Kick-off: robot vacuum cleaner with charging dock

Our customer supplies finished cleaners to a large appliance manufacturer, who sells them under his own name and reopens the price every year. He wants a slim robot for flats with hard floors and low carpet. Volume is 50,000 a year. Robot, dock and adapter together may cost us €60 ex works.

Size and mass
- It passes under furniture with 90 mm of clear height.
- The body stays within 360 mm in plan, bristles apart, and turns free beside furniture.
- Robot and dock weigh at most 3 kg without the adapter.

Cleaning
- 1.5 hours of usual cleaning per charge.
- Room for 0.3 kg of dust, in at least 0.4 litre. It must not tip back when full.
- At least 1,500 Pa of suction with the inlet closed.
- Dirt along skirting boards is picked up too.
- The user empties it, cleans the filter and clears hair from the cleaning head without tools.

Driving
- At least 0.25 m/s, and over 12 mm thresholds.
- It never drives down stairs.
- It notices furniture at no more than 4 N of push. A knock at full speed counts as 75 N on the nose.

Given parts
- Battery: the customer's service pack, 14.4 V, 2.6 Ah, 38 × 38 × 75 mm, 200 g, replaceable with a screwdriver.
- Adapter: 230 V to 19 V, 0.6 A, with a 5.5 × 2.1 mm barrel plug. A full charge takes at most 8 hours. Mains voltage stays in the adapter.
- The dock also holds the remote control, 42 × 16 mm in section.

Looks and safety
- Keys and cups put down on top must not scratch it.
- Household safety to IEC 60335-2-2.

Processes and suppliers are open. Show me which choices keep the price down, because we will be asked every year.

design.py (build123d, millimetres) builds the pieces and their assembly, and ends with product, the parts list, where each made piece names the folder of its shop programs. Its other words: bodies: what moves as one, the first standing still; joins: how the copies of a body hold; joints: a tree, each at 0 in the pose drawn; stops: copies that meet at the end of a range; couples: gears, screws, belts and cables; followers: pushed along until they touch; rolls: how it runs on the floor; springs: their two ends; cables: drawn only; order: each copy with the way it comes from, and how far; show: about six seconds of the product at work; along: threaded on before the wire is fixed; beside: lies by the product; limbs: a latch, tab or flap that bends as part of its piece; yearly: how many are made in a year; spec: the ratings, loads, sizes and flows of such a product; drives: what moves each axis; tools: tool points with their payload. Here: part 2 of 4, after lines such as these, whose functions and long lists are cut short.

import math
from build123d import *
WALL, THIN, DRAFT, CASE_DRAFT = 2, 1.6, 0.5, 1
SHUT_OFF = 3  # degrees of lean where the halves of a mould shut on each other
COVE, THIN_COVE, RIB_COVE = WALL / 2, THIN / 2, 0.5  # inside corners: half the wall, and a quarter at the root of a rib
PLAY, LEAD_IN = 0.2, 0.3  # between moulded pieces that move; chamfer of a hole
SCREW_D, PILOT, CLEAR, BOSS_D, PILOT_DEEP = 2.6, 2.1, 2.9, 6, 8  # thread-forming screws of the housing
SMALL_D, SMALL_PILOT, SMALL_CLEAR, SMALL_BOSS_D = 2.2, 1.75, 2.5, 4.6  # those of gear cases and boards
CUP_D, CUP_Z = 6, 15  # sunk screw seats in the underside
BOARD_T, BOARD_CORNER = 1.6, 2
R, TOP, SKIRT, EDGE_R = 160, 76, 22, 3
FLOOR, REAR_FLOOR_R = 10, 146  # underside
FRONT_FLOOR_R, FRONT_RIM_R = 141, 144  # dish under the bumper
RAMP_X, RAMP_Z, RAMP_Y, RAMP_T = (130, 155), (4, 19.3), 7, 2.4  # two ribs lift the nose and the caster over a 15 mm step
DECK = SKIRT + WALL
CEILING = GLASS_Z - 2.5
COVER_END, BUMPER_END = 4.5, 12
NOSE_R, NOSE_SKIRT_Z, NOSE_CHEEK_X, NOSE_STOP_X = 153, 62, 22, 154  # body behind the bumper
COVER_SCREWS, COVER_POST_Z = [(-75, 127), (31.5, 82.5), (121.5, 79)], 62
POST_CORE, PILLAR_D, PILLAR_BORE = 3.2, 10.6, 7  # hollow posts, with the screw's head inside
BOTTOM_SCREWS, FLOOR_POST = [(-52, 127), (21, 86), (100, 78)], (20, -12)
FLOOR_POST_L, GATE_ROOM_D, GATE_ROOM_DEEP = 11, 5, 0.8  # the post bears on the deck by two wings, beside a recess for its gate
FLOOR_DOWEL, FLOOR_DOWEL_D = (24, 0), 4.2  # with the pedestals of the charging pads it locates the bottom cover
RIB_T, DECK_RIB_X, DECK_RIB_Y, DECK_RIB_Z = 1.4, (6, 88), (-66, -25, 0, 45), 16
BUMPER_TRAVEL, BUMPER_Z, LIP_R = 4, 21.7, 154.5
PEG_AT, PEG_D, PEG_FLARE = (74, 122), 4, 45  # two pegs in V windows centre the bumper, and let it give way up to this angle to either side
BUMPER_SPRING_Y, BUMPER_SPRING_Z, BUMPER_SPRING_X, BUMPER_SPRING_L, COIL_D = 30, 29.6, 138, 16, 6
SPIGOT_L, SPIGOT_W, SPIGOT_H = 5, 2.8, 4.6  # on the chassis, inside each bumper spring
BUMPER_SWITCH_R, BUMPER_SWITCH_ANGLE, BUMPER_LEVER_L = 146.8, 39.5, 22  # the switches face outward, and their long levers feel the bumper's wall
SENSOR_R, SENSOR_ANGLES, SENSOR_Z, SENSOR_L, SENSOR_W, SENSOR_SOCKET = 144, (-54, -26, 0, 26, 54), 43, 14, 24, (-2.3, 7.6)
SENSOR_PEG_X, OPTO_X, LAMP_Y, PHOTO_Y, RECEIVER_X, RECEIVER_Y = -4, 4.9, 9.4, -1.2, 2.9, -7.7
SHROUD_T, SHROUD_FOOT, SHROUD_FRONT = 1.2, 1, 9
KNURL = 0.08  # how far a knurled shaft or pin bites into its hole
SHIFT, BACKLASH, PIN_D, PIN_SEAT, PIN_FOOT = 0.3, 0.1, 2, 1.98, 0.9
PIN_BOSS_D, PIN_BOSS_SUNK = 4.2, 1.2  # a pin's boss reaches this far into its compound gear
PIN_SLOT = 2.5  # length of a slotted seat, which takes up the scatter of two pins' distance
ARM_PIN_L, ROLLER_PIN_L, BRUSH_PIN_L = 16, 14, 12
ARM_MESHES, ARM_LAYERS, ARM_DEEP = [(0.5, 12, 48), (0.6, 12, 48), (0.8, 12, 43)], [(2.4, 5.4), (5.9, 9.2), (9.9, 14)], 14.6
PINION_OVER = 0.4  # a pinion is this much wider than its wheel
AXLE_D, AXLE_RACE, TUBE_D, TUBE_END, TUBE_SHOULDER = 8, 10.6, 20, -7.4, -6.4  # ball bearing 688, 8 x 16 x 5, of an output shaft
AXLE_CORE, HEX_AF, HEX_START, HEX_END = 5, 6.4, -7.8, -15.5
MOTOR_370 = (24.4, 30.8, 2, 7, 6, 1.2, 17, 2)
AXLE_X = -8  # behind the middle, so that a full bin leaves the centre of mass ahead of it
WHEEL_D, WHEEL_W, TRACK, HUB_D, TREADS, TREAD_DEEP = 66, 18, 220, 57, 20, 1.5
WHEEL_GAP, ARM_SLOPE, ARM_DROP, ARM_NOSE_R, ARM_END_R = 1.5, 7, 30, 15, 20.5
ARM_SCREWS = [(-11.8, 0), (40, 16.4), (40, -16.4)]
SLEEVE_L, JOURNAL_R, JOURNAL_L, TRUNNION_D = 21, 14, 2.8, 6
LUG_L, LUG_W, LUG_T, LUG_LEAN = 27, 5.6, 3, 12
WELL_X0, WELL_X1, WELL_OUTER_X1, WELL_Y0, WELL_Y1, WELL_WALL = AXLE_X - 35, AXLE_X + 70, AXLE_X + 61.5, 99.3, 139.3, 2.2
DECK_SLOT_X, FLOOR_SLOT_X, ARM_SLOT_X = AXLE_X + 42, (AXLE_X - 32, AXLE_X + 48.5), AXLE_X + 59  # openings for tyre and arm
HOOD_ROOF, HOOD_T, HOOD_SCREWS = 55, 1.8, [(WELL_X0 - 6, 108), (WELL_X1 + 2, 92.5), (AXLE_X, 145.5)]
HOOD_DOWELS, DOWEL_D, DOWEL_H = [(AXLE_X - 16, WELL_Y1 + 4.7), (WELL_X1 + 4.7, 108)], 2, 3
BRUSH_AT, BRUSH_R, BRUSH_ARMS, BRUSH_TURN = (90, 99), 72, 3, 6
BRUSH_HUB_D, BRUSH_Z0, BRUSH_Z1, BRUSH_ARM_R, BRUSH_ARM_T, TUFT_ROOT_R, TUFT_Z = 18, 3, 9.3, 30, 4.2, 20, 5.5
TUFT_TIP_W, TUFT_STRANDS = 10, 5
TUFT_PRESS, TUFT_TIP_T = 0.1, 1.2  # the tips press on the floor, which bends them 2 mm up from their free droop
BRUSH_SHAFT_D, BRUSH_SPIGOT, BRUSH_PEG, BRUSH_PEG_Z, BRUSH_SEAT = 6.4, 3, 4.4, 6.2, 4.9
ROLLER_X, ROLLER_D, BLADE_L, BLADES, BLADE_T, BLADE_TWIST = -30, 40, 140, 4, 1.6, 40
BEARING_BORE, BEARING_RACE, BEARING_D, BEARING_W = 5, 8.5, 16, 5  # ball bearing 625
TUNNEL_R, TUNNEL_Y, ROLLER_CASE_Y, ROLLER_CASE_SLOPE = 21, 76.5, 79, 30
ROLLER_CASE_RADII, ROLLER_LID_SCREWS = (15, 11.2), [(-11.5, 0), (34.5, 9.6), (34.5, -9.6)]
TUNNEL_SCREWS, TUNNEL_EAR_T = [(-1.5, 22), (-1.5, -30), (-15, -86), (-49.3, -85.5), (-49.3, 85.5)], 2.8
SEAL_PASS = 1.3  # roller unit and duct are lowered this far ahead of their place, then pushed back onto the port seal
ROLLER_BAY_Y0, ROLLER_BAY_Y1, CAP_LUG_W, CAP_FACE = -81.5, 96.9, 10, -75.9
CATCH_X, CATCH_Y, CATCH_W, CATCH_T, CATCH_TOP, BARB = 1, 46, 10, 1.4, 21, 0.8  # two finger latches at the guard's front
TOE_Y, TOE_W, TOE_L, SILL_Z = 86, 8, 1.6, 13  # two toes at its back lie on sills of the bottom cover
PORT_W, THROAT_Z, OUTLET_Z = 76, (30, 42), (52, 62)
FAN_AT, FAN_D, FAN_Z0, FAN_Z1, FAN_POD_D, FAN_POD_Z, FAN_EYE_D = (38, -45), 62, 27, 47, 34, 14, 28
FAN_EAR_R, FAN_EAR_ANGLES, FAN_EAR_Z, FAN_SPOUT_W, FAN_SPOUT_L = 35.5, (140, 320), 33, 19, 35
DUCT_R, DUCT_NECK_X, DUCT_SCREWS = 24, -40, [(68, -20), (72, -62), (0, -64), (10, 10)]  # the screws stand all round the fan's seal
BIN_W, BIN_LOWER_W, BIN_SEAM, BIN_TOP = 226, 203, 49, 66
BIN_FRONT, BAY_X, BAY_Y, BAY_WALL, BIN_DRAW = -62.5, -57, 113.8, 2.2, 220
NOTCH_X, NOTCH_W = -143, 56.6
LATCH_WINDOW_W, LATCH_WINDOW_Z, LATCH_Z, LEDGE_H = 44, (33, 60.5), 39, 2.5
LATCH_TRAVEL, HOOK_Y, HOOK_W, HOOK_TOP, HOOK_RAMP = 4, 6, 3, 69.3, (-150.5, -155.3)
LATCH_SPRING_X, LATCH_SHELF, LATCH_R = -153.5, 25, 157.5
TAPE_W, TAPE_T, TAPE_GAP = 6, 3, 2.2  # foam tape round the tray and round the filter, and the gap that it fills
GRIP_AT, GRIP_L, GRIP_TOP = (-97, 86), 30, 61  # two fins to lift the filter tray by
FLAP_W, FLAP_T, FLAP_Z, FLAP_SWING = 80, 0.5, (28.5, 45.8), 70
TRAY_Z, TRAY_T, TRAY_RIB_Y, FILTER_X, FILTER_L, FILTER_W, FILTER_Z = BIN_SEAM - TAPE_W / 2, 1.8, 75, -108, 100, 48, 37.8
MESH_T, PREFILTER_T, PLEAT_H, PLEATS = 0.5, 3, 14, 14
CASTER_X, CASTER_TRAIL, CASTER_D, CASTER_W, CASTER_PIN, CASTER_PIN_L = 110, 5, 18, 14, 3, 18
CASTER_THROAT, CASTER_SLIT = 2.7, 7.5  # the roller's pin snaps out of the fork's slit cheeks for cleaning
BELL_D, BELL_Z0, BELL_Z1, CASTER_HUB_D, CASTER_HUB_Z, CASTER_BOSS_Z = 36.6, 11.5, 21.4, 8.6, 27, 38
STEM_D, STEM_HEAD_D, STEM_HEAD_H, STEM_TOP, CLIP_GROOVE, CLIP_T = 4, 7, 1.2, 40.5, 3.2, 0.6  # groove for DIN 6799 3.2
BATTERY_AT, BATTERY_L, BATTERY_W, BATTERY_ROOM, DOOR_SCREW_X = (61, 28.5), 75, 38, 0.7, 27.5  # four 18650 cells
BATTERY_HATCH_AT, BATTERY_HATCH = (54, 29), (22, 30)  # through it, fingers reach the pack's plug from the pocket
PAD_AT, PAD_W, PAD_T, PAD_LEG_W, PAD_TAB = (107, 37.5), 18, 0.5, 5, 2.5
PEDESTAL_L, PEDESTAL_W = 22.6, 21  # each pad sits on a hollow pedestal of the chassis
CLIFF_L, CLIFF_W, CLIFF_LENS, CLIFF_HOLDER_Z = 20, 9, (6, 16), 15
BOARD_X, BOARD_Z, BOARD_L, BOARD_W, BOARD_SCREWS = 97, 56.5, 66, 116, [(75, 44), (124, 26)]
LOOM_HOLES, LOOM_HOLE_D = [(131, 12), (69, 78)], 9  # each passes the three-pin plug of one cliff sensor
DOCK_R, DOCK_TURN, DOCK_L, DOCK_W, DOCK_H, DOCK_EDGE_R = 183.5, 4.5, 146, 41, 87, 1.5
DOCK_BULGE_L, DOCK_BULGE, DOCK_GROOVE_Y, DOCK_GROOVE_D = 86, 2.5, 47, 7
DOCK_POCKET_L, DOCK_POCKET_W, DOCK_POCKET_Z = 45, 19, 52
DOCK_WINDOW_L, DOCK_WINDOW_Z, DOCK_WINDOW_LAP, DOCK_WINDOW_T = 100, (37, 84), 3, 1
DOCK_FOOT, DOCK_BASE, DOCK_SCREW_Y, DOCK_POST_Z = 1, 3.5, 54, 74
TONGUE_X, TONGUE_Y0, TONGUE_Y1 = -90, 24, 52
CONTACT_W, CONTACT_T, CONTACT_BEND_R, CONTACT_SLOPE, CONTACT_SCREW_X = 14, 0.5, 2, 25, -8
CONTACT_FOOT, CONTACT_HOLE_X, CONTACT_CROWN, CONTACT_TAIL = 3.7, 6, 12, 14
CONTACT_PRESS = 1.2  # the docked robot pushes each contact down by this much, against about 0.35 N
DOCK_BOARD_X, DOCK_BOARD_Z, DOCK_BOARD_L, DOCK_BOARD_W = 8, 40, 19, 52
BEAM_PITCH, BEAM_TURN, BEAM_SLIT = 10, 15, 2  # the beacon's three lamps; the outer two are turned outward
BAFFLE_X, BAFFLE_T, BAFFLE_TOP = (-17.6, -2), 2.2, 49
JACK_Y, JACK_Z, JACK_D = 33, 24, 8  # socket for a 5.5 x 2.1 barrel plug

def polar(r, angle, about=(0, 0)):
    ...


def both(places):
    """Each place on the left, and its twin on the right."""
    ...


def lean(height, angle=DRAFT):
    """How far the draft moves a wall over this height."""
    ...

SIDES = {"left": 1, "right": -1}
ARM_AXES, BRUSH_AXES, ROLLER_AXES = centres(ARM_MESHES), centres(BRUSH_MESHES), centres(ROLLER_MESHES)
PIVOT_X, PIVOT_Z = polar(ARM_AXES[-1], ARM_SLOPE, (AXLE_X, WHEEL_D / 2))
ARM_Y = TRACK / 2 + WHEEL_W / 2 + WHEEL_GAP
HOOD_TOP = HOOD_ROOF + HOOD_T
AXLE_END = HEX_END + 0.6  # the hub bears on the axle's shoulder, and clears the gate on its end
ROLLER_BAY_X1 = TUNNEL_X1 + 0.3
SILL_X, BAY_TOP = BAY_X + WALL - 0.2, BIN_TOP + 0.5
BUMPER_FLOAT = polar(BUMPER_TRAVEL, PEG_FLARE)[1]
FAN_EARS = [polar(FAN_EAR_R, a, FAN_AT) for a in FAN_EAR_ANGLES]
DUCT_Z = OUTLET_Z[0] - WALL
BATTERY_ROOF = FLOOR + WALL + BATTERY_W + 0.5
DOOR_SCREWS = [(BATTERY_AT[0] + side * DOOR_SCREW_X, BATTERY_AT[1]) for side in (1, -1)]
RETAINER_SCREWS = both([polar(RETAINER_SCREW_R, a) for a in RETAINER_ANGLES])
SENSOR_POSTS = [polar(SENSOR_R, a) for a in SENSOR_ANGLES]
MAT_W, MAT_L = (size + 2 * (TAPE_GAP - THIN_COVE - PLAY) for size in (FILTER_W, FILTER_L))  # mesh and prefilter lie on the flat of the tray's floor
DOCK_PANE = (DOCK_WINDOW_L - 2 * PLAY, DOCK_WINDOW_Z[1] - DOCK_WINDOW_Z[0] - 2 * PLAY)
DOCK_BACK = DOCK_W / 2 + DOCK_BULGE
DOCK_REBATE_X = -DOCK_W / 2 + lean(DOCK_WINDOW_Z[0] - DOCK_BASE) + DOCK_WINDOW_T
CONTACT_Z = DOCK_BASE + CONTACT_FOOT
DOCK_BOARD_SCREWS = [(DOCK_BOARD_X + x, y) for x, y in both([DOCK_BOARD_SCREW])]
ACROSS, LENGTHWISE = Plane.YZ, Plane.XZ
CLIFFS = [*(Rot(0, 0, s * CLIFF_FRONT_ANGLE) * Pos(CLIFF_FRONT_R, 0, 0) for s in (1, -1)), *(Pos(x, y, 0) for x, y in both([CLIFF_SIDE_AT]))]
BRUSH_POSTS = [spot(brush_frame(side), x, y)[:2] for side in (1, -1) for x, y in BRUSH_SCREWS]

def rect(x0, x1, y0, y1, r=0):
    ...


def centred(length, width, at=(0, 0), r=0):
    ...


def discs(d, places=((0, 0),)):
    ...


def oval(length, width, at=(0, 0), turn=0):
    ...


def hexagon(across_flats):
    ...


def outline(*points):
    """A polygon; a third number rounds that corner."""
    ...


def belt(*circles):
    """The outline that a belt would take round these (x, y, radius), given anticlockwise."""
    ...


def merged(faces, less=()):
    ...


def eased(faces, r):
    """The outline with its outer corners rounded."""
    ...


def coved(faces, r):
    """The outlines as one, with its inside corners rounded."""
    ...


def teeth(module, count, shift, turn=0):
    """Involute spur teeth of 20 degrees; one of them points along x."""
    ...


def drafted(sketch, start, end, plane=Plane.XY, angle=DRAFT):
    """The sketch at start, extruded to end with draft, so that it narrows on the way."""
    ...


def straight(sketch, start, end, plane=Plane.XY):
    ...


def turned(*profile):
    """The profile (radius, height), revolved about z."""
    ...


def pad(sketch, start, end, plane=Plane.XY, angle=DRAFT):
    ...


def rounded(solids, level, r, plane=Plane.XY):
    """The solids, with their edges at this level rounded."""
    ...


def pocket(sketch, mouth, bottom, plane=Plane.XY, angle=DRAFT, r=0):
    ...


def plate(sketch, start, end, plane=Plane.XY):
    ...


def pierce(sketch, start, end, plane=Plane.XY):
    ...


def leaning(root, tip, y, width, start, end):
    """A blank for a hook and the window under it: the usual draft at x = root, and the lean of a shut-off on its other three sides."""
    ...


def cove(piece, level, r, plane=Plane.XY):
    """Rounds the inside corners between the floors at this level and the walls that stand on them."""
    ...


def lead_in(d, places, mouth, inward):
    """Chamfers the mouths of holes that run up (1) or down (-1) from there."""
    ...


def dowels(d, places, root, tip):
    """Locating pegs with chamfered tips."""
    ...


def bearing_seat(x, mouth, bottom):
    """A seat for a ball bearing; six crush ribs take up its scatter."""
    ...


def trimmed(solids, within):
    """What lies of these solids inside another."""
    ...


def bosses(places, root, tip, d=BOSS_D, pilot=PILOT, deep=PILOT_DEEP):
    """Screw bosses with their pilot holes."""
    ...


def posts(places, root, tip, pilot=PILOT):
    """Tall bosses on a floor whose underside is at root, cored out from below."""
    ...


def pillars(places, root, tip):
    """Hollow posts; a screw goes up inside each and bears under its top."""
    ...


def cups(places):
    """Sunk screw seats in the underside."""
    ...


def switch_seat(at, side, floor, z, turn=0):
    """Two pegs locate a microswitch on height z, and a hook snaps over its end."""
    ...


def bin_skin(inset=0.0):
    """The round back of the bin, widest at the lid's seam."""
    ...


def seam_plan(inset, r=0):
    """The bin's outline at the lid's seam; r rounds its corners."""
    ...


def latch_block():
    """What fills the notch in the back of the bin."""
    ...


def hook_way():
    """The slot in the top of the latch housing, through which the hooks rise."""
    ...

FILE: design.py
def make_latch_housing():
    half, front = NOTCH_W / 2 - 0.5, NOTCH_X + 1
    with BuildPart() as housing:
        add(latch_block())
        inside = bin_skin(WALL)
        add(trimmed(drafted(rect(WALL - half, half - WALL, FLOOR + WALL + 0.2, BIN_TOP - WALL), front, -R, ACROSS), inside), mode=Mode.SUBTRACT)
        pierce(rect(-LATCH_WINDOW_W / 2, LATCH_WINDOW_W / 2, *LATCH_WINDOW_Z, 1.5), -R - 1, NOTCH_X - 5, ACROSS)
        add(hook_way(), mode=Mode.SUBTRACT)
        gap, rise = COIL_D / 2 + 0.3, LATCH_SHELF + 3
        cradle = merged(rect(-gap - 1.5, gap + 1.5, LATCH_SHELF - WALL, rise), rect(-gap, gap, LATCH_SHELF, rise))
        add(trimmed(drafted(cradle, -R, LATCH_SPRING_X + 5, ACROSS), bin_skin(1)))  # the spring's seat
        stops = [f for s in (1, -1) for f in rect(s * (half - 5), s * (half - 3.5), LATCH_SHELF, LATCH_Z - LATCH_TRAVEL)]
        add(trimmed(drafted(stops, -R, NOTCH_X - 2, ACROSS), bin_skin(1)))  # they end the latch's travel
    return housing.part


def make_latch():
    half, top, front = NOTCH_W / 2 - 2.9, BIN_TOP - WALL - 0.1, NOTCH_X - 0.55
    hook = outline((-R, top - 1), (HOOK_RAMP[0], top - 1), (HOOK_RAMP[0], BIN_TOP - 0.5), (HOOK_RAMP[1], HOOK_TOP), (-R, HOOK_TOP))
    with BuildPart() as latch:
        pad(rect(-half, half, LATCH_Z, top, 1), -LATCH_R, front, ACROSS)
        for side in SIDES.values():
            plate(hook, side * HOOK_Y - HOOK_W / 2, side * HOOK_Y + HOOK_W / 2, LENGTHWISE)
        add(straight(discs(2 * LATCH_R), 0, TOP), mode=Mode.INTERSECT)
        pocket(rect(WALL - half, half - WALL, LATCH_Z + LEDGE_H, top - WALL, 1), -LATCH_R, front - THIN, ACROSS, r=THIN_COVE)  # finger pocket
        add(trimmed(drafted(rect(0.5 - LATCH_WINDOW_W / 2, LATCH_WINDOW_W / 2 - 0.5, LATCH_Z + 0.05, LATCH_Z + LEDGE_H - 0.05), HOOK_RAMP[1], -R, ACROSS), bin_skin(0.2)))
        pad(discs(COIL_D - 1.8, [(LATCH_SPRING_X, 0)]), LATCH_Z + 1, LATCH_Z - 2.5)
    return latch.part


def make_filter_tray():
    top, floor, inset = TRAY_Z + TRAY_T, FILTER_Z - THIN, WALL + TAPE_GAP
    with BuildPart() as tray:
        pad(seam_plan(inset), TRAY_Z, TRAY_Z + TAPE_W)
        pocket(seam_plan(inset + THIN, 1.5 * COVE), TRAY_Z + TAPE_W, top, r=THIN_COVE)
        pad(centred(FILTER_W + 2 * (TAPE_GAP + THIN), FILTER_L + 2 * (TAPE_GAP + THIN), (FILTER_X, 0), 2.5), TRAY_Z, floor)
        cove(tray, TRAY_Z, THIN_COVE)
        pocket(centred(FILTER_W + 2 * TAPE_GAP, FILTER_L + 2 * TAPE_GAP, (FILTER_X, 0), 1), top, FILTER_Z, r=THIN_COVE)
        pad([f for at in both([GRIP_AT]) for f in oval(GRIP_L, WALL, at)], top, GRIP_TOP)
        cove(tray, top, RIB_COVE)
        with BuildSketch(Plane.XY.offset(floor)):
            with Locations((FILTER_X, 0)), GridLocations(FILTER_W / 2 - 1.5, FILTER_L / 4 - 1, 2, 4):
                RectangleRounded(FILTER_W / 2 - 4, FILTER_L / 4 - 3.5, 1.5)
        extrude(amount=THIN, mode=Mode.SUBTRACT)
    return tray.part


def make_tray_seal():
    """It straddles the seam, so it seals the tray to the bin and to the lid; the tray pulls out with about 11 N."""
    with BuildPart() as tape:
        plate(merged(seam_plan(WALL + TAPE_GAP - TAPE_T), seam_plan(WALL + TAPE_GAP)), TRAY_Z, TRAY_Z + TAPE_W)
    return tape.part


def make_filter_seal():
    with BuildPart() as tape:
        plate(merged(centred(FILTER_W + 2 * TAPE_T, FILTER_L + 2 * TAPE_T, r=1 + TAPE_T), centred(FILTER_W, FILTER_L, r=1)), 0, TAPE_W)
    return tape.part


def make_inlet_flap():
    """The air lifts it; it falls shut when the fan stops."""
    with BuildPart() as flap:
        plate(rect(-FLAP_W / 2, FLAP_W / 2, *FLAP_Z, 1), 0, FLAP_T)
    return flap.part


def make_filter_mesh():
    with BuildPart() as mesh:
        plate(centred(MAT_W, MAT_L, r=1), 0, MESH_T)
    return mesh.part


def make_prefilter():
    with BuildPart() as foam:
        plate(centred(MAT_W, MAT_L, r=1), 0, PREFILTER_T)
    return foam.part


def make_pleated_filter():
    inner = FILTER_L - 2 * WALL
    zigzag = [(-inner / 2 + k * inner / (2 * PLEATS), 1 + (PLEAT_H - 4) * (k % 2)) for k in range(2 * PLEATS + 1)]
    with BuildPart() as cartridge:
        plate(merged(centred(FILTER_W, FILTER_L, r=1), centred(FILTER_W - 2 * WALL, inner)), 0, PLEAT_H)
        plate(outline(*zigzag, *[(y, z + 2) for y, z in zigzag[::-1]]), WALL - FILTER_W / 2, FILTER_W / 2 - WALL, ACROSS)
    return cartridge.part


# ---- Side brush
def make_tuft():
    """A bundle of nylon bristles that fans out and droops to the floor."""
    root_w, thick = 3.4, 2
    side = outline((BRUSH_ARM_R - 1, TUFT_Z - thick / 2), (BRUSH_ARM_R + 3, TUFT_Z - thick / 2), (BRUSH_R, -TUFT_PRESS), (BRUSH_R, TUFT_TIP_T - TUFT_PRESS), (BRUSH_ARM_R + 3, TUFT_Z + thick / 2), (BRUSH_ARM_R - 1, TUFT_Z + thick / 2))
    gaps = [(k / TUFT_STRANDS - 0.5) * TUFT_TIP_W for k in range(1, TUFT_STRANDS)]
    with BuildPart() as tuft:
        plate(outline((BRUSH_ARM_R + 3, -root_w / 2), (BRUSH_R, -TUFT_TIP_W / 2), (BRUSH_R, TUFT_TIP_W / 2), (BRUSH_ARM_R + 3, root_w / 2)), -1, BRUSH_Z1)
        add(straight(side, -TUFT_TIP_W, TUFT_TIP_W, LENGTHWISE), mode=Mode.INTERSECT)
        pierce([f for y in gaps for f in outline((BRUSH_R - 16, 0.7 * y), (BRUSH_R + 1, y - 0.2), (BRUSH_R + 1, y + 0.2))], -1, BRUSH_Z1)
        plate(rect(TUFT_ROOT_R, BRUSH_ARM_R + 3, -root_w / 2, root_w / 2), TUFT_Z - thick / 2, TUFT_Z + thick / 2)
    return tuft.part


def tuft_places():
    return [Rot(0, 0, k * 360 / BRUSH_ARMS) for k in range(BRUSH_ARMS)]


def brush_drum():
    return drafted(discs(BRUSH_HUB_D), BRUSH_Z1, BRUSH_Z0)


def make_brush_hub():
    with BuildPart() as hub:
        add(brush_drum())
        pocket(merged(discs(BRUSH_HUB_D - 2 * THIN), discs(2 * BRUSH_PEG + 0.4)), BRUSH_Z1, BRUSH_Z0 + THIN)
        pocket(centred(BRUSH_PEG + 0.1, BRUSH_PEG + 0.1), BRUSH_Z1, BRUSH_PEG_Z)
        pocket(discs(SMALL_BOSS_D), BRUSH_Z0, BRUSH_SEAT)
        pierce(discs(SMALL_CLEAR), BRUSH_SEAT, BRUSH_PEG_Z)
    return hub.part


def make_brush_arms():
    star = merged(discs(BRUSH_HUB_D + 2 * WALL) + [place * f for place in tuft_places() for f in rect(0, BRUSH_ARM_R, -2.9, 2.9)])
    with BuildPart() as arms:
        for way in (1, -1):
            pad(star, TUFT_Z, TUFT_Z + way * BRUSH_ARM_T / 2)
        add(brush_drum() + [place * make_tuft() for place in tuft_places()], mode=Mode.SUBTRACT)
    return arms.part


# ---- Dock
def dock_blocks(inset=0.0):
    """The dock's rounded body and the bulge on its back."""
    return oval(DOCK_L - 2 * inset, DOCK_W - 2 * inset, turn=90) + rect(0, DOCK_BACK - inset, inset - DOCK_BULGE_L / 2, DOCK_BULGE_L / 2 - inset, 3 - inset)


def dock_grooves(grow=0.0):
    return discs(DOCK_GROOVE_D + 2 * grow, both([(DOCK_W / 2 + 0.5, DOCK_GROOVE_Y)]))


def dock_plan(inset=0.0):
    return merged(dock_blocks(inset), dock_grooves(inset))


def dock_skin():
    with BuildPart() as skin:
        add([block.fillet(DOCK_EDGE_R, block.edges().group_by(Axis.Z)[-1]) for block in drafted(dock_blocks(), DOCK_BASE, DOCK_H)])
        pocket(dock_grooves(lean(DOCK_H - DOCK_BASE)), DOCK_H, DOCK_BASE)
    return skin.part


def dock_room():
    return rounded(drafted(eased(dock_plan(WALL), 2 * COVE), DOCK_BASE, DOCK_H - WALL), DOCK_H - WALL, COVE)


def contact_ways():
    """The notches in the shell's rim, through which the contacts reach out."""
    half = CONTACT_W / 2 + 1 + lean(CONTACT_Z - DOCK_BASE, SHUT_OFF)
    return drafted([f for y in (-PAD_AT[1], PAD_AT[1]) for f in rect(-DOCK_W / 2 - 1, 4 - DOCK_W / 2, y - half, y + half)], DOCK_BASE, CONTACT_Z + 2, angle=SHUT_OFF)


def make_dock_shell():
    half, (low, high), lap = DOCK_WINDOW_L / 2, DOCK_WINDOW_Z, DOCK_WINDOW_LAP
    with BuildPart() as shell:
        add(dock_skin())
        add(dock_room(), mode=Mode.SUBTRACT)
        pad(centred(DOCK_POCKET_W + 2 * WALL, DOCK_POCKET_L + 2 * WALL, r=2 + WALL), DOCK_H - 1, DOCK_POCKET_Z - WALL)
        pocket(centred(DOCK_POCKET_W, DOCK_POCKET_L, r=2), DOCK_H, DOCK_POCKET_Z, r=COVE)  # holds the remote control
        cove(shell, DOCK_H - WALL, COVE)
        pierce(rect(-half, half, low, high, 2), -DOCK_W, DOCK_REBATE_X, ACROSS)
        pierce(rect(lap - half, half - lap, low + lap, high - lap, 2), -DOCK_W, 4 - DOCK_W / 2, ACROSS)
        pierce(discs(JACK_D + 0.2, [(JACK_Y, JACK_Z)]), DOCK_BACK - 4, DOCK_W, ACROSS)
        add(contact_ways(), mode=Mode.SUBTRACT)
        bosses(both([(0, DOCK_SCREW_Y)]), DOCK_H - 1, DOCK_POST_Z, deep=DOCK_H - WALL - DOCK_POST_Z)
    return shell.part


def make_dock_window():
    with BuildPart() as window:
        plate(centred(*DOCK_PANE, r=2), 0, DOCK_WINDOW_T)
    return window.part


def make_dock_base():
    contacts = both([(CONTACT_SCREW_X, PAD_AT[1])])
    with BuildPart() as base:
        plate(merged(dock_plan() + [f for s in (1, -1) for f in rect(TONGUE_X, 0, s * TONGUE_Y0, s * TONGUE_Y1, 6)]), DOCK_FOOT, DOCK_BASE)
        pillars(both([(0, DOCK_SCREW_Y)]), DOCK_FOOT, DOCK_POST_Z)
        posts(DOCK_BOARD_SCREWS, DOCK_FOOT, DOCK_BOARD_Z, SMALL_PILOT)
        # The baffle parts the three lamps: its wings keep each outer beam to its own side, within 5 degrees, and its slit narrows the middle one to 9
        front, back, wing = *BAFFLE_X, BEAM_PITCH + lean(DOCK_BOARD_Z)
        walls = [f for s in (1, -1) for f in rect(front, back, s * (BEAM_PITCH - BAFFLE_T) / 2, s * (BEAM_PITCH + BAFFLE_T) / 2)]
        pad(coved(rect(front, front + BAFFLE_T, -wing, wing) + walls, RIB_COVE), DOCK_BASE, BAFFLE_TOP)
        plate(discs(BOSS_D, contacts), DOCK_BASE, CONTACT_Z)
        cove(base, DOCK_BASE, RIB_COVE)
        pocket(centred(3 * BAFFLE_T, BEAM_SLIT, (front, 0)), BAFFLE_TOP, DOCK_BOARD_Z)
        plate([f for x, y in contacts for f in centred(THIN, CONTACT_W + 1, (x - 7, y))], DOCK_BASE, CONTACT_Z)  # the contacts flex from here
        pad([f for x, y in contacts for s in (1, -1) for f in centred(THIN, THIN, (x - 7, y + s * (CONTACT_W + THIN + PLAY) / 2))], DOCK_BASE, CONTACT_Z + 1.5)  # they keep them from turning
        pocket(discs(SMALL_PILOT, contacts), CONTACT_Z, DOCK_FOOT)
        plate([f for s in (1, -1) for f in centred(20, THIN, (0, s * (DOCK_L / 2 - 6.4)))], DOCK_BASE, DOCK_BASE + 2.5)  # they locate the shell
    return base.part


def contact_runs(docked):
    """Straight lengths of a dock contact from its screwed end, and the bend after each (up is positive)."""
    slope, mid = math.radians(CONTACT_SLOPE), CONTACT_BEND_R + CONTACT_T / 2
    rise = FLOOR - PAD_T - CONTACT_T - CONTACT_Z + (0 if docked else CONTACT_PRESS)
    ramp = (rise - 2 * mid * (1 - math.cos(slope))) / math.sin(slope)
    reach = CONTACT_SCREW_X + CONTACT_HOLE_X - (PAD_AT[0] - DOCK_R)
    return [(reach - CONTACT_CROWN / 2 - ramp * math.cos(slope) - 2 * mid * math.sin(slope), CONTACT_SLOPE), (ramp, -CONTACT_SLOPE), (CONTACT_CROWN, -CONTACT_SLOPE), (CONTACT_TAIL, 0)]


def strip_section(runs, thick, bend_r):
    """The side view of a bent strip that starts along x, with its underside on y = 0."""
    at, heading, mid, faces = (0, thick / 2), 0, bend_r + thick / 2, []
    for length, bend in runs:
        end = polar(length, heading, at)
        faces += outline(*[polar(thick / 2, heading + turn, p) for p, turn in ((at, -90), (end, -90), (end, 90), (at, 90))])
        if bend:
            way = math.copysign(90, bend)
            centre = polar(mid, heading + way, end)
            inner, outer = ([polar(r, heading - way + bend * t, centre) for t in (0, 0.5, 1)] for r in (bend_r, bend_r + thick))
            faces.append(Face(Wire([Edge.make_three_point_arc(*inner), Edge.make_line(inner[2], outer[2]), Edge.make_three_point_arc(*outer[::-1]), Edge.make_line(outer[0], inner[0])])))
            heading += bend
            at = polar(mid, heading - way, centre)
    return merged(faces)


def make_dock_contact(docked=True):
    """Pushed down by the robot, or free as it is stamped and bent."""
    with BuildPart() as contact:
        plate(strip_section(contact_runs(docked), CONTACT_T, CONTACT_BEND_R), -CONTACT_W / 2, CONTACT_W / 2, LENGTHWISE)
        pierce(discs(SMALL_CLEAR, [(CONTACT_HOLE_X, 0)]), -1, 1)
    return contact.part


# ---- Chassis and underside
def battery_plan(grow=0.0):
    return centred(BATTERY_W + 2 * (BATTERY_ROOM + grow), BATTERY_L + 2 * (BATTERY_ROOM + grow), BATTERY_AT, 2 + grow)


def door_plan(grow=0.0):
    return merged(battery_plan(WALL + grow) + oval(2 * (DOOR_SCREW_X + 5.5 + grow), 11 + 2 * grow, BATTERY_AT))


def roller_bay():
    """The opening in the deck for the roller unit; a corner is left for the screw at its drive end."""
    front = ROLLER_BAY_X1 + SEAL_PASS
    return rect(BAY_X + BAY_WALL, front, ROLLER_BAY_Y0, ROLLER_CASE_Y + 1) + rect(ROLLER_X - ROLLER_CASE_RADII[1] - 2, front + 20, ROLLER_CASE_Y - 0.5, ROLLER_BAY_Y1)


def guard_bay():
    """The opening in the bottom cover for the roller unit, with notches for the guard's latches and toes."""
    latches = [f for s in (1, -1) for f in rect(ROLLER_X, CATCH_X, s * (CATCH_Y - CATCH_W / 2 - 0.5), s * (CATCH_Y + CATCH_W / 2 + 0.5))]
    return rect(BAY_X + BAY_WALL, ROLLER_BAY_X1, ROLLER_BAY_Y0, ROLLER_BAY_Y1) + latches + rect(SILL_X, SILL_X + 10, -TOE_Y - TOE_W / 2 - PLAY, TOE_Y)


def toe_notches(x0, x1):
    return [f for s in (1, -1) for f in rect(x0, x1, s * (TOE_Y - TOE_W / 2 - PLAY), s * (TOE_Y + TOE_W / 2 + PLAY))]


def bay_wall():
    """The wall between the bin bay and the machinery."""
    outer = rect(-R, BAY_X + BAY_WALL, -BAY_Y - BAY_WALL, BAY_Y + BAY_WALL)
    with BuildPart() as wall:
        plate(rect(-2 * R, 0, -R, R), SKIRT, DECK)
        pad(outer, DECK, DECK + WALL)  # its foot is rounded where the deck runs on
        cove(wall, DECK, COVE)
        pierce(rect(-2 * R, BAY_X + 1, -BAY_Y - 1, BAY_Y + 1) + rect(BAY_X, 0, ROLLER_BAY_Y0, ROLLER_BAY_Y1), DECK, DECK + WALL)
        pad(merged(outer, rect(-R, BAY_X, -BAY_Y, BAY_Y, COVE)), DECK, CEILING - PLAY)
    return trimmed([wall.part], turned((0, DECK), (R - WALL - 0.4, DECK), (R - WALL - 1, CEILING), (0, CEILING)))


def well_plan(side):
    """The walls round a wheel, open where its arm's nose stands."""
    outer = rect(WELL_X0 - WELL_WALL, WELL_X1 + WELL_WALL, side * (WELL_Y0 - WELL_WALL), side * (ARM_Y - 1)) + rect(WELL_X0 - WELL_WALL, WELL_OUTER_X1, side * WELL_Y0, side * (WELL_Y1 + WELL_WALL))
    return outer, rect(WELL_X0, WELL_X1, side * WELL_Y0, side * WELL_Y1)


def hood_ears(side):
    """Each screw of a hood, tied to the nearest wall."""
    walls = [(WELL_X0 - 1.1, HOOD_SCREWS[0][1]), (WELL_X1 - 0.2, WELL_Y0 - 1.2), (HOOD_SCREWS[2][0], WELL_Y1 + 1.1)]
    return [f for (x, y), (u, v) in zip(HOOD_SCREWS, walls) for f in belt((x, side * y, BOSS_D / 2), (u, side * v, 0.8))]


def dowel_ears(side, r):
    """Each dowel of a hood, tied to the nearest wall."""
    walls = [(HOOD_DOWELS[0][0], WELL_Y1 + 1.1), (WELL_X1 + 1.1, HOOD_DOWELS[1][1])]
    return [f for (x, y), (u, v) in zip(HOOD_DOWELS, walls) for f in belt((x, side * y, r), (u, side * v, 0.8))]


def spigot_blank(side):
    """A bumper spring's spigot with the window under it, which opens through the deck."""
    return leaning(BUMPER_SPRING_X - 0.2, BUMPER_SPRING_X + SPIGOT_L + lean(BUMPER_SPRING_Z - SKIRT, SHUT_OFF), side * BUMPER_SPRING_Y, SPIGOT_W, SKIRT, BUMPER_SPRING_Z + COIL_D)


def spring_spigot(side):
    x, low, high = BUMPER_SPRING_X, BUMPER_SPRING_Z - SPIGOT_H / 2, BUMPER_SPRING_Z + SPIGOT_H / 2
    profile = outline((x - 1, low), (x + SPIGOT_L - 2, low), (x + SPIGOT_L + 1, low + 1.8), (x + SPIGOT_L + 1, high - 1.8), (x + SPIGOT_L - 2, high), (x - 1, high))
    return straight(profile, -R, R, LENGTHWISE)[0] & spigot_blank(side)


def peg_window(x, y):
    """The bumper's springs press a peg into the tip of this V."""
    return belt((x, y, PEG_D / 2), *[(*polar(BUMPER_TRAVEL + 0.3, 180 + a, (x, y)), PEG_D / 2) for a in (-PEG_FLARE, 0, PEG_FLARE)])


def pedestal_plan(grow=0.0):
    return [f for at in both([PAD_AT]) for f in centred(PEDESTAL_L + 2 * grow, PEDESTAL_W + 2 * grow, at, 2.4 + grow)]


def pivot_bores(side, beyond=0.1):
    """The two plain bearings of an arm, split between chassis and hood."""
    return (straight(discs(2 * JOURNAL_R + PLAY, [(PIVOT_X, PIVOT_Z)]), -side * (WELL_Y0 - WELL_WALL - beyond), -side * (WELL_Y0 + 1), LENGTHWISE)
            + straight(discs(TRUNNION_D + PLAY, [(PIVOT_X, PIVOT_Z)]), -side * (WELL_Y1 - 1), -side * (WELL_Y1 + WELL_WALL + beyond), LENGTHWISE))

def make_chassis():
    caster, under, flare = [(CASTER_X, 0)], FLOOR + WALL, lean(PIVOT_Z - DECK)
    with BuildPart() as chassis:
        plate(merged(discs(2 * (R - WALL - 0.4)), rect(COVER_END - WALL - 0.3, 2 * R, -2 * R, 2 * R)) + discs(2 * NOSE_R), SKIRT, DECK)
        # what carries wheels, battery, caster and cover stands on the deck with a rounded root
        pad([f for side in SIDES.values() for f in merged(well_plan(side)[0])], DECK, PIVOT_Z)
        pad(battery_plan(WALL), DECK, BATTERY_ROOF + WALL)
        pad(discs(CASTER_HUB_D + 5, caster), DECK, CASTER_HUB_Z + WALL)
        pad(discs(STEM_D + 4.4, caster), CASTER_HUB_Z, CASTER_BOSS_Z)
        pillars(both(COVER_SCREWS), SKIRT, COVER_POST_Z)
        cove(chassis, DECK, COVE)
        cove(chassis, CASTER_HUB_Z + WALL, COVE)
        across = [f for x in DECK_RIB_X for f in centred(RIB_T, RIB_T - 2 * DECK_RIB_Y[0], (x, 0))]
        pad(merged(across + [f for y in DECK_RIB_Y for f in rect(*DECK_RIB_X, y - RIB_T / 2, y + RIB_T / 2)]), SKIRT, DECK_RIB_Z)
        pad(battery_plan(WALL), SKIRT, under)
        pad(pedestal_plan(), SKIRT, FLOOR)
        cove(chassis, SKIRT, RIB_COVE)
        pierce(rect(-2 * R, BAY_X, -BAY_Y, BAY_Y, COVE) + roller_bay(), SKIRT - RIB_COVE, DECK + COVE)
        add(bay_wall())
        pierce([f for z in (THROAT_Z, OUTLET_Z) for f in rect(-PORT_W / 2, PORT_W / 2, *z, 2)], BAY_X - 1, BAY_X + BAY_WALL + 1, ACROSS)
        for side in SIDES.values():
            pocket(rect(WELL_X0 - flare, WELL_X1 + flare, side * (WELL_Y0 - flare), side * (WELL_Y1 + flare)), PIVOT_Z, DECK)
            pierce(rect(WELL_X0, DECK_SLOT_X, side * WELL_Y0, side * WELL_Y1) + rect(0, WELL_OUTER_X1, side * (ARM_Y - 0.8), side * (ARM_Y + ARM_DEEP + THIN + 0.6)), SKIRT, DECK)
            pad(hood_ears(side) + dowel_ears(side, DOWEL_D - 0.2), DECK, PIVOT_Z)
            add(pivot_bores(side), mode=Mode.SUBTRACT)
            switch_seat((BUMPER_SWITCH_R, 0), -side, SKIRT, DECK, side * BUMPER_SWITCH_ANGLE)
            y, gap = side * BUMPER_SPRING_Y, COIL_D / 2 + 0.3
            pad(merged(rect(BUMPER_SPRING_X - WALL, BUMPER_SPRING_X + BUMPER_TRAVEL, y - gap - THIN, y + gap + THIN), rect(BUMPER_SPRING_X - 0.05, R, y - gap, y + gap)), DECK, BUMPER_SPRING_Z + 4)
            add(trimmed([spigot_blank(side)], straight(discs(2 * R), 0, BUMPER_SPRING_Z)[0]), mode=Mode.SUBTRACT)
            add(spring_spigot(side))
        dowels(DOWEL_D, both(HOOD_DOWELS), PIVOT_Z, PIVOT_Z + DOWEL_H)
        # battery pocket, open to the underside
        pocket(battery_plan(0.1), under, BATTERY_ROOF, r=COVE)
        pierce(centred(*BATTERY_HATCH, BATTERY_HATCH_AT, 3), BATTERY_ROOF, BATTERY_ROOF + WALL)
        # pedestals of the charging pads, each with a boss of a brush drive in its corner, and holders of the cliff sensors
        corner_bosses = [at for at in BRUSH_POSTS if abs(at[1]) < PAD_AT[1] + PEDESTAL_W / 2]
        pocket(merged(pedestal_plan(-THIN), discs(BOSS_D, corner_bosses)), DECK, under, r=RIB_COVE)
        pocket(discs(POST_CORE, corner_bosses), FLOOR, DECK - 8.2)
        pierce([f for at in pad_legs() for f in centred(PAD_T + 0.8, PAD_LEG_W + PLAY, at)], FLOOR, under)
        holder = merged(centred(CLIFF_W + 3, CLIFF_L + 3, r=2), centred(CLIFF_W + PLAY, CLIFF_L + PLAY, r=0.6) + centred(4, 2 * CLIFF_L) + centred(2 * CLIFF_W, CLIFF_L / 2))
        pad([place * f for place in CLIFFS for f in holder], SKIRT, CLIFF_HOLDER_Z)
        pad(discs(FLOOR_DOWEL_D + 0.2, [FLOOR_DOWEL]), SKIRT, FLOOR)  # it takes the sprue too
        # caster bearing
        pocket(discs(CASTER_HUB_D + 1, caster), SKIRT, CASTER_HUB_Z)
        pocket(discs(STEM_D + 0.3, caster), CASTER_HUB_Z, CASTER_BOSS_Z)
        # bosses and posts
        posts(both(BOARD_SCREWS)[1:], SKIRT, BOARD_Z, SMALL_PILOT)
        bosses(BOARD_SCREWS[:1], BATTERY_ROOF + 1, BOARD_Z, pilot=SMALL_PILOT, deep=5.5)
        posts(DUCT_SCREWS, SKIRT, DUCT_Z)
        pad([Rot(0, 0, a) * f for a in SENSOR_ANGLES for f in oval(5, 3.2, (SENSOR_R + SENSOR_PEG_X + 0.8, 0))], DECK, SENSOR_Z)
        posts(SENSOR_POSTS, SKIRT, SENSOR_Z, SMALL_PILOT)
        dowels(SMALL_CLEAR - 0.1, [polar(SENSOR_R + SENSOR_PEG_X, a) for a in SENSOR_ANGLES], SENSOR_Z, SENSOR_Z + BOARD_T + SHROUD_FOOT + 0.4)  # they aim boards and shrouds
        pocket(discs(PILOT, both(HOOD_SCREWS)), PIVOT_Z, PIVOT_Z - PILOT_DEEP)
        pocket(discs(POST_CORE, both(HOOD_SCREWS)), SKIRT, PIVOT_Z - PILOT_DEEP - 1.2)
        bosses(FAN_EARS, DECK, FAN_EAR_Z)
        bosses(both(BOTTOM_SCREWS) + DOOR_SCREWS, SKIRT, CUP_Z, deep=7.5)
        pad(discs(BOSS_D, [at for at in BRUSH_POSTS if at not in corner_bosses] + TUNNEL_SCREWS), SKIRT, DECK - 8)
        pocket(discs(PILOT, BRUSH_POSTS + TUNNEL_SCREWS), DECK, DECK - 7)
        # openings
        pocket(discs(GATE_ROOM_D, [FLOOR_POST]), SKIRT, SKIRT + GATE_ROOM_DEEP)
        pierce(discs(FAN_POD_D + 1, [FAN_AT]) + discs(BRUSH_SHAFT_D + 4.2, both([BRUSH_AT])) + discs(LOOM_HOLE_D, both(LOOM_HOLES)), SKIRT, DECK)
        pierce([f for at in both([PEG_AT]) for f in peg_window(*at)], SKIRT, DECK)
        pierce([f for x, y in RETAINER_SCREWS for f in rect(x - BUMPER_TRAVEL - 2.7, R, y - SMALL_D - BUMPER_FLOAT - 0.4, y + SMALL_D + BUMPER_FLOAT + 0.4)], SKIRT, DECK)
    return chassis.part


def dish(inset):
    """The underside: a flat cone at the back, a steep one under the bumper."""
    rear = turned((0, FLOOR + inset), (REAR_FLOOR_R - 0.4 * inset, FLOOR + inset), (R - 1.1 * inset, SKIRT - 0.8), (R - 1.1 * inset, SKIRT), (0, SKIRT))
    with BuildPart() as body:
        add(trimmed([rear], drafted(rect(-2 * R, COVER_END - inset, -2 * R, 2 * R), SKIRT, FLOOR)[0]))
        add(turned((0, FLOOR + inset), (FRONT_FLOOR_R - 0.65 * inset, FLOOR + inset, inset / 2), (FRONT_RIM_R - 1.1 * inset, SKIRT), (0, SKIRT)))
    return body.part


def ramp_blanks():
    return drafted([f for side in SIDES.values() for f in rect(*RAMP_X, side * RAMP_Y - RAMP_T / 2, side * RAMP_Y + RAMP_T / 2)], SKIRT, 0)


def pad_legs():
    return [(x + side * (PAD_W - PAD_T) / 2, y) for x, y in both([PAD_AT]) for side in (1, -1)]


def make_bottom_cover():
    half, (back, front), (low, high) = BIN_LOWER_W / 2 + 0.4, RAMP_X, RAMP_Z
    ramp = outline((back - 1, low), (back + 3, low, 3), (front + 1, high), (FRONT_RIM_R, high), (FRONT_RIM_R - 0.1, SKIRT), (back - 1, SKIRT))
    room = dish(WALL) - drafted(rect(-2 * R, SILL_X, -half - WALL, half + WALL), FLOOR + 1, SKIRT)  # the walls that this leaves are the bin's rails
    roots = [edge for edge in room.edges() if abs(abs(edge.center().Y) - half - WALL) < PLAY and edge.center().X < BAY_X and edge.center().Z < SKIRT - 1]
    with BuildPart() as cover:
        add(dish(0))
        add(trimmed(ramp_blanks(), straight(ramp, -R, R, LENGTHWISE)[0]))
        add(room.fillet(RIB_COVE, roots), mode=Mode.SUBTRACT)
        pad([f for side in SIDES.values() for f in rect(BAY_X + 1, FLOOR_SLOT_X[1], side * (WELL_Y0 - 1.3), side * (WELL_Y0 + 0.3))], FLOOR + 1, SKIRT)  # ribs along the wheels
        fillet(cover.edges(Select.NEW).filter_by(lambda edge: edge.center().Z < SKIRT - PLAY), RIB_COVE)
        pocket(rect(-2 * R, BAY_X - 0.2, -half, half), FLOOR, SKIRT)
        for side in SIDES.values():
            pierce(rect(*FLOOR_SLOT_X, side * (WELL_Y0 + 0.5), side * WELL_Y1, 2) + rect(COVER_END + 0.5, ARM_SLOT_X, side * (ARM_Y - 0.5), side * R), FLOOR, SKIRT)
        windows = [place * f for place in CLIFFS for f in centred(CLIFF_LENS[0] + 2 * PLAY, CLIFF_LENS[1] + 2 * PLAY, r=1)]
        pierce(guard_bay() + door_plan(0.3) + windows + pedestal_plan(0.1) + discs(BELL_D + 2, [(CASTER_X, 0)]) + discs(FLOOR_DOWEL_D + 0.1, [FLOOR_DOWEL]), FLOOR, FLOOR + WALL)
        lead_in(FLOOR_DOWEL_D + 0.1, [FLOOR_DOWEL], FLOOR + WALL, -1)
        pocket(toe_notches(BAY_X - 1, SILL_X + 1), SKIRT, SILL_Z)
        pierce([f for at in both([PEG_AT]) for f in centred(22, 26, at)], BUMPER_Z - WALL - 0.5, SKIRT)  # the retainer's tabs reach in here
        pierce(discs(BRUSH_SHAFT_D + 4.4, both([BRUSH_AT])), FLOOR, SKIRT)
        pad(merged(discs(2 * WALL, [FLOOR_POST]) + centred(FLOOR_POST_L, RIB_T, FLOOR_POST)), FLOOR + 1, SKIRT)  # it props the floor against the deck, and takes the sprue
        cups(both(BOTTOM_SCREWS))
        feet = cover.edges().filter_by_position(Axis.Z, FLOOR + WALL - PLAY, FLOOR + WALL + PLAY)
        fillet([edge for edge in feet for at in both(BOTTOM_SCREWS) if math.dist(at, tuple(edge.center())[:2]) < CUP_D], RIB_COVE)
    return cover.part


def make_battery_door():
    with BuildPart() as door:
        plate(door_plan(), FLOOR, FLOOR + WALL)
        cups(DOOR_SCREWS)
    return door.part


def pad_runs(folded):
    """From the tip of one leg to the tip of the other, before or after the tabs are folded over the pedestal's floor."""
    through, middle = WALL - 2 * PAD_T, PAD_W - 4 * PAD_T
    if folded:
        return [(PAD_TAB, 90), (through, 90), (middle, 90), (through, 90), (PAD_TAB, 0)]
    leg = through + math.pi / 2 * 1.5 * PAD_T + PAD_TAB
    return [(leg, 90), (middle, 90), (leg, 0)]


def make_charging_pad(folded=True):
    runs = pad_runs(folded)
    tip = Pos(2 * PAD_T + PAD_TAB, WALL + 2 * PAD_T) * Rot(0, 0, 180) if folded else Pos(0, runs[0][0] + 2 * PAD_T) * Rot(0, 0, -90)
    with BuildPart() as contact:
        with BuildSketch(LENGTHWISE):
            with Locations(Pos(-PAD_W / 2, 0) * tip):
                add(strip_section(runs, PAD_T, PAD_T))
        extrude(amount=PAD_LEG_W / 2, both=True)
        plate(centred(PAD_W - 6 * PAD_T, PAD_W, r=1.5), 0, PAD_T)
    return contact.part


# ---- Caster
def make_caster_fork():
    axle, roof, cheek = (-CASTER_TRAIL, CASTER_D / 2), BELL_Z1 - 1.8, CASTER_W / 2 + PLAY
    side_view = straight(belt((*axle, 3.6), (3, roof, 1), (-12, roof, 1)), -BELL_D, BELL_D, LENGTHWISE)[0]
    flank = [(CASTER_THROAT / 2 + 0.8, -4), (CASTER_THROAT / 2, -1.2), (CASTER_THROAT / 2, 0), (0.6, 0), (0.5, CASTER_SLIT)]
    keyhole = outline(*flank, *[(-x, z) for x, z in flank[::-1]])
    with BuildPart() as fork:
        pad(discs(BELL_D), BELL_Z0, BELL_Z1)
        fillet(fork.edges().group_by(Axis.Z)[-1], 2)
        pocket(discs(BELL_D - 3.6), BELL_Z0, roof, r=COVE)
        for side in SIDES.values():
            add(trimmed(drafted(rect(-BELL_D, BELL_D, side * cheek, side * (cheek + WALL)), roof + 1, 0), side_view))
        pad(discs(CASTER_HUB_D), BELL_Z1 - 1, CASTER_HUB_Z)
        cove(fork, BELL_Z1, RIB_COVE)
        pierce(discs(STEM_D - 0.05), roof, CASTER_HUB_Z)
        pierce(merged(discs(CASTER_PIN + PLAY, [axle]) + [Pos(*axle) * f for f in keyhole]), -cheek - 3, cheek + 3, LENGTHWISE)
    return fork.part


def make_caster_roller():
    r, half = CASTER_D / 2, CASTER_W / 2
    with BuildPart() as roller:
        with BuildSketch(LENGTHWISE):
            with BuildLine():
                ThreePointArc((r - 1.2, -half), (r, 0), (r - 1.2, half))
                Polyline((r - 1.2, half), (0, half), (0, -half), (r - 1.2, -half))
            make_face()
        revolve(axis=Axis.Z)
        for side in (1, -1):
            add(turned((3.5, side * 1), (r - 2.8, side * 1), (r - 2.7, side * half), (3.4, side * half)), mode=Mode.SUBTRACT)
        pierce(discs(CASTER_PIN - KNURL), -half, half)
        for side in (1, -1):
            lead_in(CASTER_PIN - KNURL, [(0, 0)], side * half, -side)
    return roller.part


STEM_FOOT = BELL_Z1 - 1.8
STEM_GROOVE = (CASTER_BOSS_Z + PLAY, CASTER_BOSS_Z + PLAY + CLIP_T + 0.05)
STEM_PROFILE = [(0, STEM_FOOT - STEM_HEAD_H), (STEM_HEAD_D / 2 - 0.3, STEM_FOOT - STEM_HEAD_H), (STEM_HEAD_D / 2, STEM_FOOT - STEM_HEAD_H + 0.3), (STEM_HEAD_D / 2, STEM_FOOT), (STEM_D / 2, STEM_FOOT), (STEM_D / 2, STEM_TOP - 0.4), (STEM_D / 2 - 0.4, STEM_TOP), (0, STEM_TOP)]


def make_caster_stem():
    with BuildPart() as stem:
        add(turned(*STEM_PROFILE))
        pierce(merged(discs(STEM_HEAD_D), discs(CLIP_GROOVE)), *STEM_GROOVE)
    return stem.part


# ---- Gears and gear cases
def driven_teeth(mesh, shift=-SHIFT):
    """A wheel with a gap toward its driver at -x."""
    module, _, count = mesh
    return teeth(module, count, shift, 180 + 180 / count)


def pinion(mesh, layer, bore):
    with BuildPart() as gear:
        plate(teeth(*mesh[:2], SHIFT), layer[0] - 0.2, layer[1] + PINION_OVER)
        pierce(discs(bore - KNURL), 0, layer[1] + 1)  # pressed on the motor's knurled shaft
    return gear.part


def relieve(mesh, hub_r, layer):
    """Thins a wheel's web between hub and rim."""
    rim = mesh[0] * (mesh[2] / 2 - 1.25 - SHIFT) - 1.4
    pierce(merged(discs(2 * rim), discs(2 * hub_r)), layer[0] + THIN, layer[1])


def compound_gear(meshes, layers, k):
    """The wheel of mesh k and the pinion of the next, in one piece."""
    module, count, _ = meshes[k + 1]
    with BuildPart() as gear:
        plate(driven_teeth(meshes[k]), *layers[k])
        relieve(meshes[k], module * (count / 2 + 1.5), layers[k])
        plate(teeth(module, count, SHIFT), layers[k][1], layers[k + 1][1] + PINION_OVER)
        pierce(discs(PIN_D + PLAY), 0, layers[k + 1][1] + 1)
        pierce(discs(PIN_BOSS_D + 2 * PLAY), 0, layers[k][0] + PIN_BOSS_SUNK)
        lead_in(PIN_D + PLAY, [(0, 0)], layers[k][0] + PIN_BOSS_SUNK, 1)
    return gear.part


def output_gear(wheel, layer, peg, mesh=None, end=HEX_END):
    """The last wheel with its shaft, which is pressed into a ball bearing up to its shoulder and ends in a peg."""
    with BuildPart() as gear:
        plate(wheel, *layer)
        pad(discs(AXLE_RACE), layer[0], TUBE_SHOULDER + BEARING_W)
        pad(discs(AXLE_D + 0.08), TUBE_SHOULDER + BEARING_W, HEX_START + LEAD_IN)
        pad(discs(AXLE_D - 0.03), HEX_START + LEAD_IN, HEX_START, angle=20)
        pad(peg, HEX_START, end)
        pocket(discs(AXLE_CORE), layer[1], HEX_START + 2)
        pocket(discs(PILOT), end, HEX_START)
        if mesh:
            relieve(mesh, AXLE_RACE / 2 + PLAY, layer)
    return gear.part


def gear_spans(layers):
    """From and to, of the bores of the two gears that turn on pins."""
    return [(layers[k][0] + PIN_BOSS_SUNK, layers[k + 1][1] + PINION_OVER) for k in (0, 1)]


def gear_case(plan, deep, motor, pins, spans, flanged=False):
    """A tub with the motor on the outside of its floor, and a seat for each pin."""
    *_, boss, _, pitch, thread = motor
    pad(plan(0), *((0, deep) if flanged else (deep, 0)), angle=CASE_DRAFT)
    pocket(plan(THIN), deep, THIN, angle=CASE_DRAFT)
    pierce(discs(boss + 0.1) + discs(thread + 0.2, both([(0, pitch / 2)])), 0, THIN)
    for x, (low, _) in zip(pins, spans):
        pad(discs(PIN_BOSS_D, [(x, 0)]), THIN, low - PLAY)
        pierce(discs(PIN_SEAT, [(x, 0)]), PIN_FOOT, low)
        lead_in(PIN_SEAT, [(x, 0)], low - PLAY, -1)


def gear_lid(plan, deep, pins, pin_length, spans, gaps=(), slotted=()):
    """A flat lid with a lip that laps inside the tub, and blind seats that shut the pins in."""
    end = PIN_FOOT + pin_length + 0.1
    plate(plan(0), deep, deep + THIN)
    lip = merged(plan(THIN + 0.1), plan(THIN + 1.1) + list(gaps))
    plate([f for f in lip if f.area > 3], deep - 0.45, deep)
    for x, (_, high) in zip(pins, spans):
        pad(discs(PIN_BOSS_D, [(x, 0)]), deep + 1, high + PLAY)
        if end > deep + THIN:
            pad(discs(PIN_BOSS_D, [(x, 0)]), deep + 1, end + PIN_FOOT)
        if x in slotted:
            pierce(oval(PIN_SLOT, PIN_SEAT, (x, 0)), high, end)
            pocket(oval(PIN_SLOT + 2 * LEAD_IN, PIN_SEAT + 2 * LEAD_IN, (x, 0)), high + PLAY, high + PLAY + 1.5 * LEAD_IN, angle=45)
        else:
            pierce(discs(PIN_SEAT, [(x, 0)]), high, end)
            lead_in(PIN_SEAT, [(x, 0)], high + PLAY, 1)


def bearing_tube(x):
    """The tube on a case's floor that holds the output shaft's bearing; its shoulder touches the outer ring only."""
    at = [(x, 0)]
    pad(discs(TUBE_D, at), 0, TUBE_END, angle=CASE_DRAFT)
    pocket(discs(BEARING_D + 0.7, at), THIN, TUBE_SHOULDER + BEARING_W)
    bearing_seat(x, TUBE_SHOULDER + BEARING_W, TUBE_SHOULDER)
    pierce(discs(BEARING_D - 2.2, at), TUBE_END, 0)


def lid_fixing(screws, x, deep, layer):
    """Screw holes of a lid, and the spigot on which the output gear's hollow end turns."""
    pierce(discs(SMALL_CLEAR, screws), deep - 1, deep + THIN)
    plate(discs(AXLE_CORE + 3, [(x, 0)]), layer[1] + PLAY, deep)
    pad(discs(AXLE_CORE - PLAY, [(x, 0)]), deep, layer[1] - 3)
    pocket(discs(2, [(x, 0)]), deep + THIN, layer[1] - 1.6)


# ---- Drive wheel
def arm_plan(inset):
    return belt((0, 0, ARM_NOSE_R - inset), (ARM_AXES[-1], 0, ARM_END_R - inset))


def make_arm_case():
    r = ARM_NOSE_R - 0.3
    sleeve = turned((0, -SLEEVE_L), (r - lean(SLEEVE_L, CASE_DRAFT), -SLEEVE_L), (r, 0, THIN_COVE), (r + 2, 0), (r + 2, 1), (r - 2, 1), (r - 2, 0), (0, 0))
    with BuildPart() as case:
        gear_case(arm_plan, ARM_DEEP, MOTOR_370, ARM_AXES[1:3], gear_spans(ARM_LAYERS))
        cove(case, THIN, THIN_COVE)
        bearing_tube(ARM_AXES[-1])
        cove(case, 0, THIN_COVE)
        bosses(ARM_SCREWS, THIN, ARM_DEEP, SMALL_BOSS_D, SMALL_PILOT, ARM_DEEP - THIN)
        add(trimmed([sleeve], drafted(arm_plan(0), ARM_DEEP, -SLEEVE_L, angle=CASE_DRAFT)[0]))  # round the motor
        pad(discs(2 * JOURNAL_R), -SLEEVE_L, -SLEEVE_L - JOURNAL_L, angle=CASE_DRAFT)
        pocket(discs(MOTOR_370[0] + 1), -SLEEVE_L - JOURNAL_L, 0, angle=CASE_DRAFT, r=THIN_COVE)
    return case.part


def make_left_arm_lid():
    turn, face = 90 + ARM_SLOPE + LUG_LEAN, ARM_DEEP + THIN
    thrust = WELL_Y1 - ARM_Y - 0.1
    with BuildPart() as lid:
        gear_lid(arm_plan, ARM_DEEP, ARM_AXES[1:3], ARM_PIN_L, gear_spans(ARM_LAYERS), discs(SMALL_BOSS_D + 0.6, ARM_SCREWS))
        plate(belt((0, 0, LUG_W / 2), (*polar(LUG_L, turn), LUG_W / 2)), ARM_DEEP, ARM_DEEP + LUG_T)  # lug for spring, stop and switch
        pierce(discs(2, [polar(LUG_L, turn)]), ARM_DEEP, ARM_DEEP + LUG_T)
        plate(discs(TRUNNION_D + 2.4), face, thrust)
        plate(discs(TRUNNION_D), thrust, thrust + 2.6)
        pocket(discs(TRUNNION_D - 2.6), ARM_DEEP, thrust + 1)
        lid_fixing(ARM_SCREWS, ARM_AXES[-1], ARM_DEEP, ARM_LAYERS[-1])
    return lid.part


def mirrored(piece):
    with BuildPart() as twin:
        add(piece)
        mirror(about=Plane.XZ, mode=Mode.REPLACE)
    return twin.part


def make_right_arm_lid():
    return mirrored(make_left_arm_lid())


def make_small_pinion():
    return pinion(ARM_MESHES[0], ARM_LAYERS[0], MOTOR_370[2])


def make_first_arm_gear():
    return compound_gear(ARM_MESHES, ARM_LAYERS, 0)


def make_second_arm_gear():
    return compound_gear(ARM_MESHES, ARM_LAYERS, 1)


def make_axle_gear():
    return output_gear(driven_teeth(ARM_MESHES[2]), ARM_LAYERS[2], hexagon(HEX_AF), ARM_MESHES[2], AXLE_END)


WHEEL_FACES = (-WHEEL_GAP - WHEEL_W, -WHEEL_GAP)


def wheel_drum():
    return drafted(discs(HUB_D), WHEEL_FACES[1], WHEEL_FACES[0])


def make_wheel_hub():
    back, front = WHEEL_FACES
    with BuildPart() as hub:
        add(wheel_drum())
        pocket(discs(HUB_D - 2 * WALL), front, back + WALL, angle=CASE_DRAFT)
        pad(discs(HEX_AF + 4.6), back + 1, HEX_START)
        add([Rot(0, 0, 60 * k) * rib for k in range(6) for rib in drafted(rect(4.5, HUB_D / 2 - 1, -0.7, 0.7), back + 1, HEX_START - 2)])
        cove(hub, back + WALL, THIN_COVE)
        pocket(hexagon(HEX_AF + 0.1), HEX_START, HEX_END)
        pocket(discs(CUP_D), back, HEX_END - THIN)
        pierce(discs(CLEAR), back, HEX_END)
    return hub.part


def make_tyre():
    (back, front), r = WHEEL_FACES, WHEEL_D / 2
    middle = (back + front) / 2
    groove = rect(r - TREAD_DEEP, r + 2, -1.8, 1.8)
    with BuildPart() as tyre:
        add(turned((0, back), (r - 0.2, back, 0.8), (r, middle), (r - 0.2, front, 0.8), (0, front)))
        add([Rot(0, 0, (k + stagger) * 360 / TREADS) * cut for face, stagger in ((front, 0), (back, 0.5)) for k in range(TREADS) for cut in drafted(groove, face, middle)], mode=Mode.SUBTRACT)
        add(wheel_drum(), mode=Mode.SUBTRACT)
    return tyre.part


def hood_body(inset):
    """A wheel hood's outside (0) or its room: a low box over the arm, a round hump over the wheel."""
    rim = inset * WELL_WALL / HOOD_T
    outer, room = well_plan(1)
    hump = straight(discs(WHEEL_D + 2 * (1.4 + HOOD_T - inset), [(AXLE_X, WHEEL_D / 2)]), -R, 0, LENGTHWISE)[0]
    blocks = drafted(room if inset else merged(outer), PIVOT_Z, HOOD_TOP - inset)
    blocks += trimmed(drafted(rect(-R, R, WELL_Y0 - WELL_WALL + rim, ARM_Y + 1.6 - inset), PIVOT_Z, TOP), hump)
    flare = lean(HOOD_TOP - PIVOT_Z, SHUT_OFF)
    with BuildPart() as body:
        if inset:
            add([block.fillet(THIN_COVE, [edge for edge in block.edges() if (edge @ 0.5).Z > PIVOT_Z + THIN_COVE]) for block in blocks])
        else:
            add(blocks)
            pocket(rect(WELL_OUTER_X1 - flare, R, ARM_Y - 1 - flare, R), HOOD_TOP, PIVOT_Z, angle=SHUT_OFF)  # the open corner
    return body.part


def hood_core():
    """The hood's outside, and the cores of its half bearings, which stand out of its walls with leaning ends."""
    flare = lean(JOURNAL_R + 1, SHUT_OFF)
    ends = drafted(rect(-R, R, WELL_Y0 - WELL_WALL - flare, WELL_Y1 + WELL_WALL + flare), PIVOT_Z, HOOD_TOP, angle=SHUT_OFF)[0]
    return hood_body(0) + trimmed(pivot_bores(1, WALL), ends)
